Fire crews keep asking us for step chocks, the stepped supports you push under the sill of a crashed car so the body can't rock while people are being cut out of it. They slide one in, let the tyres down, and the car settles on a step. The ones they have now fill half a locker, so stowed size is what will sell ours. We'd sell them in pairs, about 1,500 pairs a year.

Each chock has to reach a sill 270 mm off the ground, with steps no more than 85 mm apart. Any step should carry 20 kN without taking a permanent set. At double that it may bend, but it mustn't collapse. Stowed, each one gets a shelf space 600 mm long, 225 mm wide and 125 mm high. One firefighter carries the pair, so 9.5 kg apiece at most. It'll be used on tarmac and on wet, muddy verges, in the dark, in thick gloves, so no tools and nothing loose to lose in the grass. It mustn't tip sideways when the car moves. Crews will also want to hold it in place with what's already on the truck: 25.4 mm steel pickets and 50 mm ratchet straps.

I'd like to build a pair for under £220, parts and labour. We're a plate shop. There's no money for press tools at this volume, and our one coded welder is booked solid, so please don't design work for him.

The designer's answer:

**What the sill does to it**

I design for 22.2 kN (5,000 lb), a tenth above the 20 kN asked. The sill may land on any tooth. On a tread's front tooth it bends the structure most. At the back of the top step it puts nearly everything on the rear support. On a muddy verge I can't count on friction to hold anything in place.

A solid stepped block that reaches 270 mm is also 270 mm high on a 125 mm shelf. Two stacked halves are 135 mm each, still too high, and they can slide apart. So the chock folds: a toothed stair hinged at the front of a ground plate, with a leg under its rear.

The stair has three treads, spaced 76 mm up and 93 mm along, so it stands at 39°. Their front edges are about 153, 229 and 305 mm above the ground. Ahead of them is a hollow, toothed lead-in, the lowest step, 31 mm deep. Its teeth end over the front bolt, and from there the stair's front edge drops at 56°. With teeth further forward the sill could settle where I estimate local yielding in the base from about 6 kN, or beyond the sole, where it would tip the chock onto its nose. To stay on the bare slope it would need a friction coefficient of tan 56° = 1.48. A gentler stair would give deeper treads, but it would lie longer when folded. This one folds into a chock 512 mm long.

The leg is a channel 40 mm deep. Stacked under the folded stair, it would take the pack from 108 mm to about 144 mm. I make it wider than the stair instead, 108 mm inside against 100 mm outside, so the stair lies in it and only the leg's 4 mm web adds height.

**Which way the leg wants to go**

Raised, the leg leans 7°, and the middle of its foot stands about 61 mm behind the top pivot. Load therefore pushes the foot toward the tail. Leaning it the other way would push the foot inward, the way it folds, and a small tab would have to stop it. I prefer the spreading direction because I can block it at the top: the leg's web ends in a shoulder that comes up under two heels on the stair.

The foot would need a friction coefficient of 61/274 = 0.22 to stay put by itself. With none, the heels take 22.2 × 61/50 ≈ 27 kN between them, where 50 mm is the shoulder's lever about the pivot. Grit or grease under the foot then doesn't matter.

A tab bent up from the ground plate stands inside the leg, 4 mm from its web. One 8 mm detent pin goes lengthwise through web and tab. It stops the foot lifting or moving sideways, but it lies along the thrust, so it could never replace the shoulder. Folded, the tab stands up through a window in the stair, and the same pin passes above the stair's web and holds the pack shut.

To set it, the user pulls the pin, lifts the stair 6° past its working angle, swings the leg back over the tab to its shoulder stop, lowers the stair and refits the pin. The tab is only 32 mm high, so the foot clears it by about 11 mm before paint and pivot play take their share.

**Plate that bends but doesn't yield**

With the sill on the middle tread's front tooth, the front pivot takes 22.2 × (1 − 126/327) = 13.6 kN. The thin section below that riser is about 138 mm behind the pivot, so it sees 1.9 kN·m. Its modulus is about 5,300 mm³, which gives roughly 360 MPa before the notch counts. Ordinary 355 MPa plate is already at yield. I estimate the local peak in the tread roots at 770 MPa, still to be tested. Plate of the ordinary grade would have to be over twice as thick, and that breaks the 9.5 kg limit. I choose quenched 450 HB plate, which yields at 1,100 MPa.

The stair gets 5 mm, because its flanges are up to 100 mm tall and their toothed edges are in compression, where they could buckle. Two tie bolts with sleeves hold the flanges apart. Base and leg are 4 mm.

At each pivot the stair turns on a 16 × 3 mm alloy steel tube, clamped by a 3/8 in bolt. There are 4 mm between stair and cheek, for a 3 mm nylon washer and running play. Half the load, from the middle of the stair's 5 mm plate across that gap, is 11.1 kN × 6.5 mm = 72 N·m. The tube takes it at about 210 MPa; the bolt alone would see about 850 MPa. With the tube there, the bolt mainly works in shear.

**Staying upright**

I want the flat of the base at least half as wide as the chock is high. Under the front of the top tread it is 154 mm, against 305 mm, and it widens toward the tail. Bent-up lips stiffen the edges and bring the overall width to 203 mm; the 225 mm shelf stops me going much further. Two 26 mm holes near the tail are meant for pickets. An oval in the nose, 52 × 16 mm, and a larger one in the tail take the straps. Two big round openings save nearly 0.4 kg.

**Making 3,000 a year**

Blanking dies don't pay at this number, so all three plates are laser cut and bent on the press brake, then powder coated. Nothing is welded, which spares the welder and keeps the plate's hardness. Quenched plate needs an inside bend radius of three thicknesses, so 12 mm on base and leg and 15 mm on the stair. Holes keep two thicknesses clear of bends, or are drilled afterwards: the stair's front pivot holes and the tab's lock hole are. The stair's flanges are about as tall as the channel is wide, so the second bend needs a gooseneck punch. Tooth tips and roots are rounded so that the coat holds.

Sleeves and pivot tubes are sawn from one stock tube and zinc plated, 0.8 mm shorter than their bare gaps. They drop in after painting, and the nuts draw the cheeks onto them. Bolts, lock nuts, washers and the pin are bought. All four bolts share one thread and one spanner size.

Assembly starts with the sleeves and tie bolts in the stair. Then the pivot tubes and washers go in, the leg goes over the top pivot and is bolted, and the stair is bolted between the base's ears. The lanyard and pin come last.

**Against the brief**

- Reach and steps: met. The top tread starts at about 305 mm, the treads are 76 mm apart, and the rear of the lead-in is about 60 mm below the first.
- 20 kN on any step: the three treads are good for it by estimate, 770 MPa against the plate's 1,100, with a load test to confirm. The lead-in isn't shown, nor is the base under the first tread, whose front tooth still puts about 10 kN on each ear. On the foremost tooth, over the front bolt, the sill puts 22.2/2 = 11.1 kN on each ear, which is the load that the pivot tube is sized for. It acts 14 mm outside the sole's flat: on hard ground that bends the ear's 70 × 4 mm root to about 830 MPa, and mud bears further in. Ears and sole have to be worked out for both. The sole reaches 38 mm further forward, so the chock doesn't tip. The lowest step is only about 31 mm deep, and how a sill sits on it has to be tried.
- Double load: to be tested. I expect local set in the tread roots, and estimate that the stair's flanges buckle at 2.3 times the working load if the teeth slide.
- Stowed size: met, at 512 × 203 × 108 mm.
- Mass: met as modelled. The volumes give 7.9 kg, and I declare 8.2 kg; the springs must stay within the 1.3 kg that leaves.
- Sideways stability: not shown. On firm ground a sill on the top tread tips the chock once it pushes sideways with 77/305 = 0.25 of its load. The push to expect has to be worked out, and the base widened if it is more; soft ground is to be tested. The flat narrows to 142 mm at the front of the lips, and to 84 mm between the ears.
- Tarmac and mud: open. 22.2 kN on the sole's 0.045 m² is about 0.5 MPa; how far that sinks into a verge, and whether it needs a pad, has to be worked out.
- Pickets and straps: met for flat straps, as the nose oval is still 4 mm high where it is 50 mm wide. Not shown for pickets: 0.6 mm is left for coat, bar tolerance and dirt, and the holes have to be sized from those. The nose is for holding position; I estimate it good for about 5 kN of pull.
- Gloves, no tools, nothing loose: missed on safe use in gloves and in the dark, until the two springs below keep the stair from falling on a hand. No tools are needed. The pin has a 35 mm ring and stays on a wire lanyard, so nothing comes away. Handling in gloves is to be tested.
- £220 a pair: not costed; parts, labour and both springs have to be priced before release. Laser blanks without dies, no welding, one tube stock and standard hardware serve it.

Two handling weaknesses can hurt someone. The stair falls shut if it is let go before the leg is set, and the leg doesn't set itself. If the pin won't go in, the chock isn't set and must not be loaded. A spring at the front pivot must lift the stair to its stop, 6° past the working angle, so that it can't fall shut and the leg clears the tab, and another at the top pivot must swing the leg out to its shoulder stop; both have to be sized, and tried in mud. Still to be worked out are their torques, the room for them round the pivot tubes, what their ends bear on, and how the pack is held down against them while the pin goes in or out. The model that follows has neither spring yet, and it can't be released without both.

design.py (build123d, millimetres) builds the pieces and their assembly, and ends with product, the parts list, where each made piece names the folder of its shop programs. Its other words: bodies: what moves as one, the first standing still; joints: a tree, each at 0 in the pose drawn; stops: copies that meet at the end of a range; followers: pushed along until they touch; cables: drawn only; order: each copy with the way it comes from, and how far; show: about six seconds of the product at work; carries: the load of its use; yearly: how many are made in a year; spec: the ratings, loads, sizes and flows of such a product.

FILE: design.py
"""A pair of folding step chocks for vehicle rescue: one raised, one folded."""
from math import atan2, cos, degrees, radians, sin, tan

from build123d import *


# Plate and pivots; x runs from the front pivot toward the tail
T, RAMP_T = 4, 5  # base and leg; the ramp, whose tall flanges must not buckle
BEND = 3  # inside radius of every bend, in thicknesses, as quenched plate needs
BEND_R = BEND * T
SETBACK, RAMP_SETBACK = BEND_R + T, (BEND + 1) * RAMP_T  # from a square flange's outer face to the start of its bend
BOLT_HOLE, TUBE_HOLE = 10, 16.5  # the ramp turns on a tube at each pivot
PIVOT_Z = 45
RAMP_W = 100
SIDE_GAP = 4  # washer and running play, each side of the ramp
OUTER_W = RAMP_W + 2 * (SIDE_GAP + T)  # over the ears and over the leg
PLAY = 0.5  # leg to ramp when folded

# Stair, as it stands, from the front pivot
RISE, RUN, TREADS = 76, 93, 3
SLOPE = degrees(atan2(RISE, RUN))
FIRST_TREAD = (31, 107)
TREAD_TILT = 2
TREAD_TEETH = [(0, 1, 1.5), (7, -3, 3), (16, 1, 5), (32, -7, 5), (47, 1, 5), (62, -5, 5), (78, 1, 5), (RUN, -2, 10)]  # along, up, radius
TOP_TEETH = [(0, 1, 1.5), (9, -3, 3), (21, 2, 1.5), (21, -18, 6), (35, -18, 6), (39, -2, 3), (45, 1, 5), (56, -4, 5), (68, 1, 5), (79, -4, 5), (91, 2, 1.5)]
LEAD_CENTRE, LEAD_R = (-108, 211), 210  # the lowest step is a hollow, toothed wedge
LEAD_START, LEAD_PITCH = 31, 3.5  # degrees along that arc; the first tooth stands over the front bolt
LEAD_TEETH, LEAD_DEPTH, LEAD_TIP_R = 3, 4.5, 3
LEAD_END = (FIRST_TREAD[0], 47.5)

# Ramp, lying flat, from the front pivot
RAMP_DROP = PIVOT_Z - 2 * T - PLAY  # pivot to the web's underside
RAMP_WEB = (-16, 364)  # its lower and upper ends
RAMP_END = (393, -29, 3)  # rear corner of the flanges
HEEL_RELIEF = 11  # between the web's end and each flange's heel
TOP_PIVOT = (353, 12)
TIES = [(121, 5), (241, 5)]  # the bolts under the two middle treads
PIVOTS = [(0, 0), TOP_PIVOT]
TOE = [(-36.3, RAMP_SETBACK - RAMP_DROP, 10), (-55.2, 1.4, 5)]  # its underside meets the base at full lift; its front edge stands too steep for a sill to rest on
WEB_HOLES, WEB_HOLE_D, WEB_HOLE_X, WEB_HOLE_PITCH = 3, 40, 144, 102  # clear of the bends
TAB_WINDOW_X, TAB_WINDOW = 342, (16, 40)  # the tab stands up through it when folded

# Leg, lying flat, from the top pivot
LEAN = 7
LEG_DROP = PIVOT_Z + TOP_PIVOT[1] - T  # pivot to the web's back
LEG_DEPTH = 40
LEG_SHOULDER = 27  # the web's top edge: swung fully out, it stands under the ramp's heels, so that load cannot spread the leg
LOBE_R, LOBE_X, NECK_R = 26, -4, 30
FOOT_R = 5
NUT_NOTCH_R = 11
HAND_HOLE_X, HAND_HOLE = -86, (50, 46)  # its centre
FOOT_RELIEF = (7, 44)  # clears the tab's bend
LOCK_HOLE = 10

# Base
SOLE = (-38, 392)
EAR_END, EAR_R, EAR_SLANT = 32, 25, 56
LIP_X, LIP_Y, LIP_TAPER = EAR_END + 2 * T, 71, 2  # where its bend starts: under the top tread the flat is half as wide as the chock is high
LIP_L, LIP_H, LIP_ANGLE, LIP_R = 350, 11, 70, 8  # steep, so that the large bend adds little width
SOLE_HALF = LIP_Y + (SOLE[1] - LIP_X) * tan(radians(LIP_TAPER))  # at the tail
NOSE_W, NOSE_H, NOSE_ANGLE, NOSE_R = 76, 37, 36, 12
NOSE_OVAL_AT, NOSE_OVAL = 18, (52, 16)  # takes a 50 mm ratchet strap
TAIL_W, TAIL_H, TAIL_ANGLE, TAIL_R = 152, 50, 53, 48
TAIL_OVAL_AT, TAIL_OVAL = 25, (90, 32)
TETHER_AT, TETHER_HOLE = (-60, 13), 5  # in the tail, for the pin's lanyard
BIG_HOLES = [(117, 80), (234, 96)]  # x, diameter
STAKE_HOLE_AT, STAKE_HOLE = (371, 52), 26  # passes a 1 in picket; two thicknesses clear of the bends
TAB_W, TAB_H, TAB_R, TAB_HOLE_AT = 36, 18, 17, 9  # the lock tab's top is low, for the leg's foot to swing over it
TAB_HOLE = 8.1  # drilled after bending and kept free of powder, so that the pin's ball catches
TAB_GAP = 4  # to the raised leg, whose foot moves with the play at its stop
TAB_CUTOUT = (48, 56, 23)  # width, length and end radius of the opening that the tab is bent out of

# Tubes and bought parts: 3/8-24 UNF bolts and nuts
TUBE_D, TUBE_WALL = 16, 3
TUBE_PLAY = 0.8  # for the coats and two bends; the nut draws the cheeks onto the tube
SLEEVE_L = RAMP_W - 2 * RAMP_T - TUBE_PLAY
PIVOT_TUBE_L = OUTER_W - 2 * T - TUBE_PLAY  # runs on through the ramp and is clamped between the ears or the leg's lobes
INCH = 25.4
BOLT_D, BOLT_PITCH, HEX_AF, HEAD_H = 3 / 8 * INCH, INCH / 24, 9 / 16 * INCH, 6
PIVOT_BOLT_L, PIVOT_GRIP = (5 + 13 / 64) * INCH, (4 + 9 / 16) * INCH  # AN6-51A: both cheeks bear on its plain shank
TIE_BOLT_L, TIE_GRIP = 4.5 * INCH, 3.5 * INCH  # ASME B18.2.1
NUT_H, NUT_CROWN = 11.5, 2.5  # ASME B18.16.6
WASHER = (17, 30, 3)  # bore, outside, thickness; between the painted faces of each pivot
NUT_WASHER = (9.9, 15.9, 1.6)  # AN960-616: keeps the pivot's nut off the thread's end
PIN_D, PIN_GRIP, PIN_TIP = 8, 30, 8.5  # a stock detent pin, long enough to lie over the folded ramp's web
PIN_BALL, PIN_BALL_OUT = 3, 0.65  # sprung detent
PIN_COLLAR, PIN_END, PIN_FLATS, PIN_EYE_D, PIN_EYE_AT = (12, 2.5), 11.5, 4, 2.8, 8.6
RING_D, RING_WIRE = 35, 2.2  # takes a gloved finger
BALL_AT = (PIN_D / 2 + PIN_BALL_OUT - PIN_BALL / 2, 0, -PIN_GRIP - PIN_BALL / 2)

# Where the pieces stand
RAISED = Location()
FOLDED = Location((-8, -214, 0), (0, 0, -2))
FOLD = 90 + LEAN - SLOPE  # the leg's swing against the ramp
OVERLIFT = 6  # past the working pose, to the stop


def ramp_frame(angle):
    return Pos(0, 0, PIVOT_Z) * Rot(0, -angle, 0)


def leg_frame(angle, swing):
    return ramp_frame(angle) * Pos(TOP_PIVOT[0], 0, TOP_PIVOT[1]) * Rot(0, -swing, 0)


APEX = leg_frame(SLOPE, FOLD).position
LEG_L = (APEX.Z - T + (LEG_DROP - SETBACK) * sin(radians(LEAN))) / cos(radians(LEAN))  # pivot to the web's foot
TAB_X = APEX.X + (LEG_DROP - T - TAB_GAP + BEND_R + (APEX.Z - SETBACK) * sin(radians(LEAN))) / cos(radians(LEAN))  # where its bend starts
LOCK_AT = (TAB_X - APEX.X) * sin(radians(LEAN)) + (APEX.Z - SETBACK) * cos(radians(LEAN)) - TAB_HOLE_AT  # pivot to the lock hole
LOCK = leg_frame(SLOPE, FOLD) * Pos(-LOCK_AT, 0, T + TAB_GAP - LEG_DROP) * Rot(180, 0, 90)  # on the back of the tab, z toward the tail
ON_ROOT = (Align.CENTER, Align.MIN)


def rounded(corners):
    """A polygon through corners (x, y, radius)."""
    with BuildSketch() as shape:
        Polygon(*[corner[:2] for corner in corners], align=None)
        for x, y, radius in corners:
            if radius:
                fillet(shape.vertices().sort_by_distance((x, y, 0))[0], radius)
    return shape.sketch


def flange(leaf, root, span, angle, t=T):
    """A leaf bent up from a plate t thick. The bend starts on the x axis of root, over span, and runs out along its y."""
    hinge = Axis((0, 0, (BEND + 1) * t), (1, 0, 0))
    with BuildPart() as bent:
        with BuildSketch(Plane.XZ):
            with Locations((span[0], 0)):
                Rectangle(span[1] - span[0], t, align=Align.MIN)
        revolve(axis=hinge, revolution_arc=angle)
        extrude(leaf.rotate(hinge, angle), amount=t, dir=Vector(0, 0, 1).rotate(Axis.X, angle))
    return root * bent.part


def tongue(width, height, radius, oval_at=0, oval=None):
    """A leaf with round outer corners, and an oval opening for a strap or a hand."""
    with BuildSketch() as leaf:
        Rectangle(width, height, align=ON_ROOT)
        fillet(leaf.vertices().group_by(Axis.Y)[-1], radius)
        if oval:
            with Locations((0, oval_at)):
                Ellipse(oval[0] / 2, oval[1] / 2, mode=Mode.SUBTRACT)
    return leaf.sketch


def sole():
    ear_y = OUTER_W / 2 - SETBACK
    side = [(SOLE[0], ear_y), (LIP_X, ear_y), (LIP_X, LIP_Y), (SOLE[1], SOLE_HALF)]
    with BuildSketch() as plate:
        Polygon(*[(x, -y) for x, y in side], *side[::-1], align=None)
        with Locations((EAR_END + T, ear_y), (EAR_END + T, -ear_y)):  # bend reliefs
            Circle(T, mode=Mode.SUBTRACT)
        for x, diameter in BIG_HOLES:
            with Locations((x, 0)):
                Circle(diameter / 2, mode=Mode.SUBTRACT)
        with Locations(STAKE_HOLE_AT, (STAKE_HOLE_AT[0], -STAKE_HOLE_AT[1])):
            Circle(STAKE_HOLE / 2, mode=Mode.SUBTRACT)
        with Locations(Location((TAB_X, 0), 90)):
            add(tongue(*TAB_CUTOUT), mode=Mode.SUBTRACT)
        with Locations((TAB_X, 0)), GridLocations(0, (TAB_CUTOUT[0] + TAB_W) / 2, 1, 2):  # the tab's bend reliefs
            Circle((TAB_CUTOUT[0] - TAB_W) / 4, mode=Mode.SUBTRACT)
    return plate.sketch


def base_flanges():
    """The bends across the base, and those of one side: (leaf, root, span, angle)."""
    with BuildSketch() as tail:
        add(tongue(TAIL_W, TAIL_H, TAIL_R, TAIL_OVAL_AT, TAIL_OVAL))
        with Locations(TETHER_AT):
            Circle(TETHER_HOLE / 2, mode=Mode.SUBTRACT)
    with BuildSketch() as ear:
        add(rounded([(SOLE[0], 0, 0), (EAR_END, 0, 0), (EAR_END, (EAR_END - SOLE[0]) * tan(radians(EAR_SLANT)), EAR_R)]))
        with Locations((0, PIVOT_Z - SETBACK)):
            Circle(BOLT_HOLE / 2, mode=Mode.SUBTRACT)
    nose = tongue(NOSE_W, NOSE_H, NOSE_R, NOSE_OVAL_AT, NOSE_OVAL)
    lip = Pos(LIP_L / 2, 0) * tongue(LIP_L, LIP_H, LIP_R)
    across = [(tongue(TAB_W, TAB_H, TAB_R), Location((TAB_X, 0), 90), (-TAB_W / 2, TAB_W / 2), 90 - LEAN),
              (nose, Location((SOLE[0], 0), 90), (-NOSE_W / 2, NOSE_W / 2), NOSE_ANGLE),
              (tail.sketch, Location((SOLE[1], 0), -90), (-TAIL_W / 2, TAIL_W / 2), TAIL_ANGLE)]
    side = [(lip, Location((LIP_X, LIP_Y), LIP_TAPER), (0, LIP_L), LIP_ANGLE),
            (ear.sketch, Pos(0, OUTER_W / 2 - SETBACK), (SOLE[0], EAR_END), 90)]
    return across, side


def make_base():
    across, side = base_flanges()
    with BuildPart() as base:
        extrude(sole(), amount=T)
        for bend in across:  # lock tab, nose, tail
            add(flange(*bend))
        for bend in side:  # lips, ears
            mirror(add(flange(*bend)), about=Plane.XZ)
        with Locations(LOCK * Pos(0, 0, 1)):
            Hole(TAB_HOLE / 2, 2 * T)
    return base.part


def ramp_web():
    with BuildSketch() as web:
        with Locations((sum(RAMP_WEB) / 2, 0)):
            Rectangle(RAMP_WEB[1] - RAMP_WEB[0], RAMP_W - 2 * RAMP_SETBACK)
        with Locations((WEB_HOLE_X, 0)), GridLocations(WEB_HOLE_PITCH, 0, WEB_HOLES, 1):
            Circle(WEB_HOLE_D / 2, mode=Mode.SUBTRACT)
        with Locations((TAB_WINDOW_X, 0)):
            RectangleRounded(*TAB_WINDOW, T, mode=Mode.SUBTRACT)
    return web.sketch


def ramp_flange():
    """One side of the stair: drawn standing, then laid down along the web."""
    stair = []
    for i in range(2 * LEAD_TEETH - 1):
        point = Vector(LEAD_CENTRE) + Vector(0, -LEAD_R - i % 2 * LEAD_DEPTH).rotate(Axis.Z, LEAD_START + i * LEAD_PITCH / 2)
        stair.append((point, LEAD_TIP_R))
    stair.append((Vector(LEAD_END), LEAD_TIP_R))
    for step in range(TREADS):
        corner = Vector(FIRST_TREAD) + Vector(RUN, RISE) * step
        for x, z, radius in TREAD_TEETH if step < TREADS - 1 else TOP_TEETH:
            stair.append((corner + Vector(x, z + x * tan(radians(TREAD_TILT))), radius))
    teeth = [(*tuple(point.rotate(Axis.Z, -SLOPE))[:2], radius) for point, radius in stair]
    root = RAMP_SETBACK - RAMP_DROP
    heel = Vector(TOP_PIVOT) + Vector(-LEG_SHOULDER, -LEG_DROP).rotate(Axis.Z, FOLD)  # on the raised leg's shoulder
    relief = RAMP_WEB[1] + HEEL_RELIEF
    under = [(relief, root, 0), (relief, heel.Y + (heel.X - relief) / tan(radians(FOLD)), T / 2), (heel.X, heel.Y, 1), RAMP_END]
    with BuildSketch() as side:
        add(rounded(under + (TOE + teeth)[::-1]))
        with Locations((relief - HEEL_RELIEF / 2, root)):
            Circle(HEEL_RELIEF / 2, mode=Mode.SUBTRACT)
        with Locations(TOP_PIVOT):
            Circle(TUBE_HOLE / 2, mode=Mode.SUBTRACT)
        with Locations(*TIES):
            Circle(BOLT_HOLE / 2, mode=Mode.SUBTRACT)
    return Pos(0, -root) * side.sketch, Pos(0, RAMP_W / 2 - RAMP_SETBACK), RAMP_WEB, 90


def make_ramp():
    with BuildPart() as ramp:
        extrude(ramp_web(), amount=RAMP_T)
        mirror(add(flange(*ramp_flange(), RAMP_T)), about=Plane.XZ)
        with Locations(Location((0, 0, RAMP_DROP), (90, 0, 0))):  # front pivot, drilled in line after bending
            Hole(TUBE_HOLE / 2)
    return ramp.part


def leg_web():
    with BuildSketch() as web:
        with Locations((-(LEG_L + LEG_SHOULDER) / 2, 0)):
            Rectangle(LEG_L - LEG_SHOULDER, OUTER_W - 2 * SETBACK)
        with Locations((HAND_HOLE_X, 0)):
            RectangleRounded(*HAND_HOLE, 2 * T, mode=Mode.SUBTRACT)
        with Locations((-LOCK_AT, 0)):
            Circle(LOCK_HOLE / 2, mode=Mode.SUBTRACT)
        with Locations((-LEG_L, 0)):
            RectangleRounded(2 * FOOT_RELIEF[0], FOOT_RELIEF[1], T / 2, mode=Mode.SUBTRACT)
    return web.sketch


def leg_flange():
    """One side of the leg: a foot cut at the lean, and a lobe round the top pivot."""
    height = LEG_DEPTH - SETBACK
    with BuildSketch() as side:
        add(rounded([(-LEG_L, 0, 0), (LOBE_X, 0, 0), (LOBE_X, height, 0), (height * tan(radians(LEAN)) - LEG_L, height, FOOT_R)]))
        with Locations((LOBE_X, LOBE_R)):
            Circle(LOBE_R)
        fillet(side.vertices().sort_by_distance((LOBE_X - LOBE_R, height, 0))[0], NECK_R)
        with Locations((0, LEG_DROP - SETBACK)):
            Circle(BOLT_HOLE / 2, mode=Mode.SUBTRACT)
            with Locations(*[Vector(tie) - Vector(TOP_PIVOT) for tie in TIES]):  # clear the tie bolts when folded
                Circle(NUT_NOTCH_R, mode=Mode.SUBTRACT)
        fillet(side.edges(Select.LAST).filter_by(GeomType.CIRCLE).group_by(SortBy.RADIUS)[-1].vertices(), T / 2)
        with Locations((T / 2 - LEG_SHOULDER, 0)):  # bend relief
            Circle(T / 2, mode=Mode.SUBTRACT)
    return side.sketch, Pos(0, OUTER_W / 2 - SETBACK), (-LEG_L, -LEG_SHOULDER), 90


def make_leg():
    with BuildPart() as leg:
        extrude(leg_web(), amount=T)
        mirror(add(flange(*leg_flange())), about=Plane.XZ)
    return leg.part


def tube(length):
    with BuildPart() as cut:
        Cylinder(TUBE_D / 2, length)
        Hole(TUBE_D / 2 - TUBE_WALL)
    return cut.part


def make_sleeve():
    return tube(SLEEVE_L)


def make_pivot_tube():
    return tube(PIVOT_TUBE_L)


def hexagon(height):
    with BuildPart() as body:
        with BuildSketch():
            RegularPolygon(HEX_AF / 2, 6, major_radius=False)
        extrude(amount=height)
        with BuildSketch(Plane.XZ):  # chamfered corners
            Polygon((0, 0), (HEX_AF, 0), (HEX_AF, height - 4), (HEX_AF / 2 - 0.2, height), (0, height), align=None)
        revolve(axis=Axis.Z, mode=Mode.INTERSECT)
    return body.part


def make_bolt(length):
    with BuildPart() as bolt:
        add(hexagon(HEAD_H))
        Cylinder(BOLT_D / 2, length, align=(Align.CENTER, Align.CENTER, Align.MAX))
        chamfer(bolt.edges().sort_by(Axis.Z)[0], 0.8)
    return bolt.part


def make_lock_nut():
    with BuildPart() as nut:
        add(hexagon(NUT_H - NUT_CROWN))
        Cylinder(HEX_AF / 2 - 0.4, NUT_H, align=(Align.CENTER, Align.CENTER, Align.MIN))  # crown over the nylon insert
        fillet(nut.edges().sort_by(Axis.Z)[-1], 1.2)
        Hole(BOLT_D / 2)
    return nut.part


def make_washer(bore, outside, thickness):
    with BuildPart() as washer:
        Cylinder(outside / 2, thickness, align=(Align.CENTER, Align.CENTER, Align.MIN))
        Hole(bore / 2)
    return washer.part


def make_lock_pin():
    with BuildPart() as pin:
        Cylinder(PIN_D / 2, PIN_GRIP + PIN_TIP, align=(Align.CENTER, Align.CENTER, Align.MAX))
        chamfer(pin.edges().sort_by(Axis.Z)[0], 1.2)
        Cylinder(PIN_COLLAR[0] / 2, PIN_COLLAR[1], align=(Align.CENTER, Align.CENTER, Align.MIN))
        with BuildSketch():  # flattened end
            Circle(PIN_D / 2)
            Rectangle(PIN_FLATS, 2 * PIN_D, mode=Mode.INTERSECT)
        extrude(amount=PIN_END)
        with Locations(Location((0, 0, PIN_EYE_AT), (0, 90, 0))):
            Hole(PIN_EYE_D / 2)
        with Locations(Location((PIN_D / 2, 0, BALL_AT[2]), (0, 90, 0))):  # seat of the ball and its spring
            Hole(PIN_BALL / 2 + 0.03, PIN_D - 2)
    return pin.part


def make_pin_ball():
    with BuildPart() as ball:
        with Locations(BALL_AT):
            Sphere(PIN_BALL / 2)
    return ball.part


def make_pull_ring():
    with BuildPart() as ring:
        with Locations(Location((0, 0, PIN_EYE_AT + (RING_D - RING_WIRE) / 2), (90, 0, 0))):
            Torus((RING_D - RING_WIRE) / 2, RING_WIRE / 2)
    return ring.part


# Places of the copies: the raised chock first, then the folded one
CHOCKS = [RAISED, FOLDED]
RAMPS = [RAISED * ramp_frame(SLOPE), FOLDED * ramp_frame(0)]
LEGS = [RAISED * leg_frame(SLOPE, FOLD), FOLDED * leg_frame(0, 0)]
PINS = [RAISED * LOCK * Pos(0, 0, T + TAB_GAP), FOLDED * LOCK]
PIVOT_AXES, TIE_AXES = ([ramp * Location((x, 0, z), (-90, 0, 0)) for ramp in RAMPS for x, z in places] for places in (PIVOTS, TIES))

if __name__ == "__main__":
    base, ramp, leg, sleeve, pivot_tube = make_base(), make_ramp(), make_leg(), make_sleeve(), make_pivot_tube()
    pin, ball, ring = make_lock_pin(), make_pin_ball(), make_pull_ring()
    pivot_bolt, tie_bolt, nut = make_bolt(PIVOT_BOLT_L), make_bolt(TIE_BOLT_L), make_lock_nut()
    washer, nut_washer = make_washer(*WASHER), make_washer(*NUT_WASHER)
    assembly = Compound(children=[
        *[place * base for place in CHOCKS],  # Base
        *[place * Pos(0, 0, -RAMP_DROP) * ramp for place in RAMPS],  # Ramp
        *[place * Pos(0, 0, -LEG_DROP) * leg for place in LEGS],  # Leg
        *[place * pivot_tube for place in PIVOT_AXES],  # Pivot tube
        *[place * Rot(side, 0, 0) * Pos(0, 0, OUTER_W / 2 - T - WASHER[2]) * washer for place in PIVOT_AXES for side in (0, 180)],  # Washer
        *[place * Pos(0, 0, OUTER_W / 2) * pivot_bolt for place in PIVOT_AXES],  # Pivot bolt
        *[place * sleeve for place in TIE_AXES],  # Sleeve
        *[place * Pos(0, 0, RAMP_W / 2) * tie_bolt for place in TIE_AXES],  # Tie bolt
        *[place * Rot(180, 0, 0) * Pos(0, 0, OUTER_W / 2) * nut_washer for place in PIVOT_AXES],  # Nut washer
        *[place * Rot(180, 0, 0) * Pos(0, 0, seat) * nut for axes, seat in ((PIVOT_AXES, OUTER_W / 2 + NUT_WASHER[2]), (TIE_AXES, RAMP_W / 2)) for place in axes],  # Lock nut
        *[place * pin for place in PINS],  # Lock pin
        *[place * ball for place in PINS],  # Pin ball
        *[place * ring for place in PINS],  # Pull ring
    ])


def way(frame, x, y, z):
    """A direction of a frame, in the product's axes."""
    return list((frame * Pos(x, y, z)).position - frame.position)


def thread(male, start, end):
    return [{"male": male, "d": BOLT_D, "pitch": BOLT_PITCH, "from": [0, 0, start], "to": [0, 0, end]}]


# Quenched plate yields at 1,100 MPa; the working load puts up to 770 MPa into the roots of the treads
PLATE = {"material": "wear steel 450 HB", "finish": "#f5230e paint"}
PLATED = {"material": "alloy steel 42CrMo4", "finish": "zinc steel"}
PIN = {"bought": "detent pin 8 x 30, stainless, with a 35 mm ring", "material": "stainless steel 304", "finish": "stainless steel"}
HEIGHT, GRAMS, WORKING_LOAD = 305, 8200, 22200
PIN_TRAVEL = 65  # clear of the folded ramp
TETHER = Location((SOLE[1], 0), -90) * Pos(0, 0, SETBACK) * Rot(TAIL_ANGLE, 0, 0) * Pos(*TETHER_AT, T - SETBACK)  # on the tail's inner face
LANYARD = [((-2, 0, 4), (-1, 0, 0)), ((-17, 0, -2), (0, 0, -1)), ((-8, 0, -7), (1, 0, 0)), ((0, 0, -2), (0, 0, 1)), ((8, 0, 3), (1, 0, 0)), ((35, 4, 4), (1, 0, 0))]  # place, heading
LANYARD_LOOP = [((-8, -5, RING_D + 10), (1, 0, -1)), ((-2, 0, RING_D + 3), (0, 1, 0)), ((-8, -1, RING_D + 10), (-1, -1, 1))]
bodies, joints, stops, cables, order = {"ground": ["Base-1"]}, [], [], [], []

for n, chock, ramp_at, leg_at, pin_at, lifted, swung in zip((1, 2), CHOCKS, RAMPS, LEGS, PINS, (SLOPE, 0), (FOLD, 0)):
    front, top = 2 * n - 1, 2 * n
    far, near, above = way(chock, 0, 1, 0), way(chock, 0, -1, 0), way(ramp_at, 0, 0, 1)
    lift, swing, pull = f"lift {n}", f"swing {n}", f"pull {n}"
    lift_range, swing_range = [-lifted, SLOPE + OVERLIFT - lifted], [-swung, FOLD - swung]
    sleeves, tie_bolts, tie_nuts = ([f"{name}-{i + skip}" for i in (front, top)] for name, skip in (("Sleeve", 0), ("Tie bolt", 0), ("Lock nut", len(PIVOT_AXES))))
    bodies[f"ramp {n}"] = [f"Ramp-{n}", *sleeves, *tie_bolts, *tie_nuts]
    bodies[f"leg {n}"] = [f"Leg-{n}", f"Pivot tube-{top}", f"Pivot bolt-{top}", f"Nut washer-{top}", f"Lock nut-{top}", f"Washer-{2 * top - 1}", f"Washer-{2 * top}"]
    bodies[f"pin {n}"] = [f"Lock pin-{n}", f"Pull ring-{n}"]
    bodies[f"ball {n}"] = [f"Pin ball-{n}"]
    joints += [
        {"name": pull, "type": "slide", "on": "ground", "moves": f"pin {n}", "at": list(pin_at.position), "axis": way(pin_at, 0, 0, 1),
         "range": [0, PIN_TRAVEL], "comes_out": True, "holds_by": [f"Pin ball-{n}", f"Base-{n}"]},
        {"name": f"detent {n}", "type": "slide", "on": f"pin {n}", "moves": f"ball {n}", "at": list((pin_at * Pos(BALL_AT)).position),
         "axis": way(pin_at, 1, 0, 0), "range": [-PIN_BALL_OUT, 0]},
        # The hand holds the ramp only while the leg swings; raised or folded, it rests on the leg and is pinned
        {"name": lift, "type": "hinge", "on": "ground", "moves": f"ramp {n}", "at": list(ramp_at.position), "axis": near,
         "range": lift_range, "after": {pull: PIN_TRAVEL, swing: swing_range[0]}, "holds_by": "hand"},
        {"name": swing, "type": "hinge", "on": f"ramp {n}", "moves": f"leg {n}", "at": list(leg_at.position), "axis": near,
         "range": swing_range, "after": {pull: PIN_TRAVEL, lift: lift_range[1]}, "holds_by": [f"Leg-{n}", f"Base-{n}"]}]
    # The pin's lanyard: coated wire rope, with a crimped loop round the ring and one through the tail
    cables.append({"d": 2, "finish": "stainless steel", "through": [
        *[["ground", list((chock * TETHER * Pos(point)).position), way(chock * TETHER, *heading)] for point, heading in LANYARD],
        *[[f"pin {n}", list((pin_at * Pos(point)).position), way(pin_at, *heading)] for point, heading in LANYARD_LOOP]]})
    stops += [
        {"joint": lift, "at": lift_range[0], "between": [f"Leg-{n}", f"Base-{n}"]},
        {"joint": lift, "at": lift_range[1], "between": [f"Ramp-{n}", f"Base-{n}"]},
        *[{"joint": swing, "at": end, "between": [f"Leg-{n}", f"Ramp-{n}"]} for end in swing_range]]
    bolting = {i: [{"put": [f"Pivot bolt-{i}"], "from": far, "travel": 140},
                   *[{"put": [f"{name}-{i}"], "from": near, "travel": 20} for name in ("Nut washer", "Lock nut")]] for i in (front, top)}
    order[:0] = [
        {"put": [f"Base-{n}"], "from": [0, 0, 1], "travel": 80},
        {"group": f"stair {n}", "steps": [
            {"put": [f"Ramp-{n}"]},
            {"put": sleeves, "from": above, "travel": 90},
            {"put": tie_bolts, "from": far, "travel": 125},
            {"put": tie_nuts, "from": near, "travel": 20},
            {"put": [f"Pivot tube-{front}", f"Pivot tube-{top}"], "from": far, "travel": 125},
            {"put": [f"Washer-{2 * front - 1}", f"Washer-{2 * top - 1}"], "from": far, "travel": 20},
            {"put": [f"Washer-{2 * front}", f"Washer-{2 * top}"], "from": near, "travel": 20},
            {"put": [f"Leg-{n}"], "from": way(ramp_at, 0, 0, -1), "travel": 90},
            *bolting[top]]},
        {"put": [f"@stair {n}"], "from": [0, 0, 1], "travel": 90},
        *bolting[front],
        {"put": [f"Lock pin-{n}", f"Pull ring-{n}", f"Pin ball-{n}"], "from": way(pin_at, 0, 0, 1), "travel": PIN_TRAVEL}]

product = {
    "name": "Folding step chocks, junior pair",
    "yearly": 1500,
    "pieces": {
        "Base": {"folder": "base", **PLATE},
        "Ramp": {"folder": "ramp", **PLATE},
        "Leg": {"folder": "leg", **PLATE},
        "Sleeve": {"folder": "sleeve", **PLATED},
        "Pivot tube": {"folder": "pivot_tube", **PLATED},
        "Pivot bolt": {"bought": "short-thread hex bolt AN6-51A, 3/8-24 UNF, grip 4-9/16 in", **PLATED, "threads": thread(True, -PIVOT_GRIP, -PIVOT_BOLT_L)},
        "Tie bolt": {"bought": "hex cap screw 3/8-24 UNF x 4-1/2 in, grade 8", **PLATED, "threads": thread(True, -TIE_GRIP, -TIE_BOLT_L)},
        "Lock nut": {"bought": "nylon-insert lock nut 3/8-24 UNF, grade 8", "material": "steel C45", "finish": "zinc steel", "threads": thread(False, 0, NUT_H)},
        "Washer": {"bought": "NYLON M16", "finish": "black plastic"},
        "Nut washer": {"bought": "flat washer AN960-616, 3/8 in", "material": "steel C45", "finish": "zinc steel"},
        "Lock pin": {**PIN, "grams": 19},
        "Pin ball": {**PIN, "grams": 0.1},
        "Pull ring": {**PIN, "grams": 3}},
    "bodies": bodies,
    "joints": joints,
    "stops": stops,
    "followers": [{"joint": f"detent {n}", "between": [f"Pin ball-{n}", f"Base-{n}"], "toward": 1} for n in (1, 2)],
    "cables": cables,
    "order": order,
    "carries": [{"on": ["Ramp-1"], "newtons": WORKING_LOAD}],
    # A sill puts half of the load on each row of teeth; the front tooth of a tread bends the ramp most
    "spec": {"size": [None, None, HEIGHT], "grams": 2 * GRAMS,
             "loads": [{"on": "Ramp-1", "newtons": WORKING_LOAD / 2, "way": [0, 0, -1], "at": [FIRST_TREAD[0] + step * RUN + T / 2, y, PIVOT_Z + FIRST_TREAD[1] + step * RISE]}
                       for step in range(TREADS) for y in ((RAMP_W - RAMP_T) / 2, (RAMP_T - RAMP_W) / 2)]},
    "show": [
        {"move": {"pull 1": PIN_TRAVEL, "pull 2": PIN_TRAVEL}, "seconds": 0.7},
        {"move": {"lift 1": OVERLIFT, "lift 2": SLOPE + OVERLIFT}, "seconds": 1.5},
        {"move": {"swing 1": -FOLD, "swing 2": FOLD}, "seconds": 1.5},
        {"move": {"lift 1": -SLOPE, "lift 2": SLOPE}, "seconds": 1.5},
        {"move": {"pull 1": 0, "pull 2": T + TAB_GAP}, "seconds": 0.8}],
}
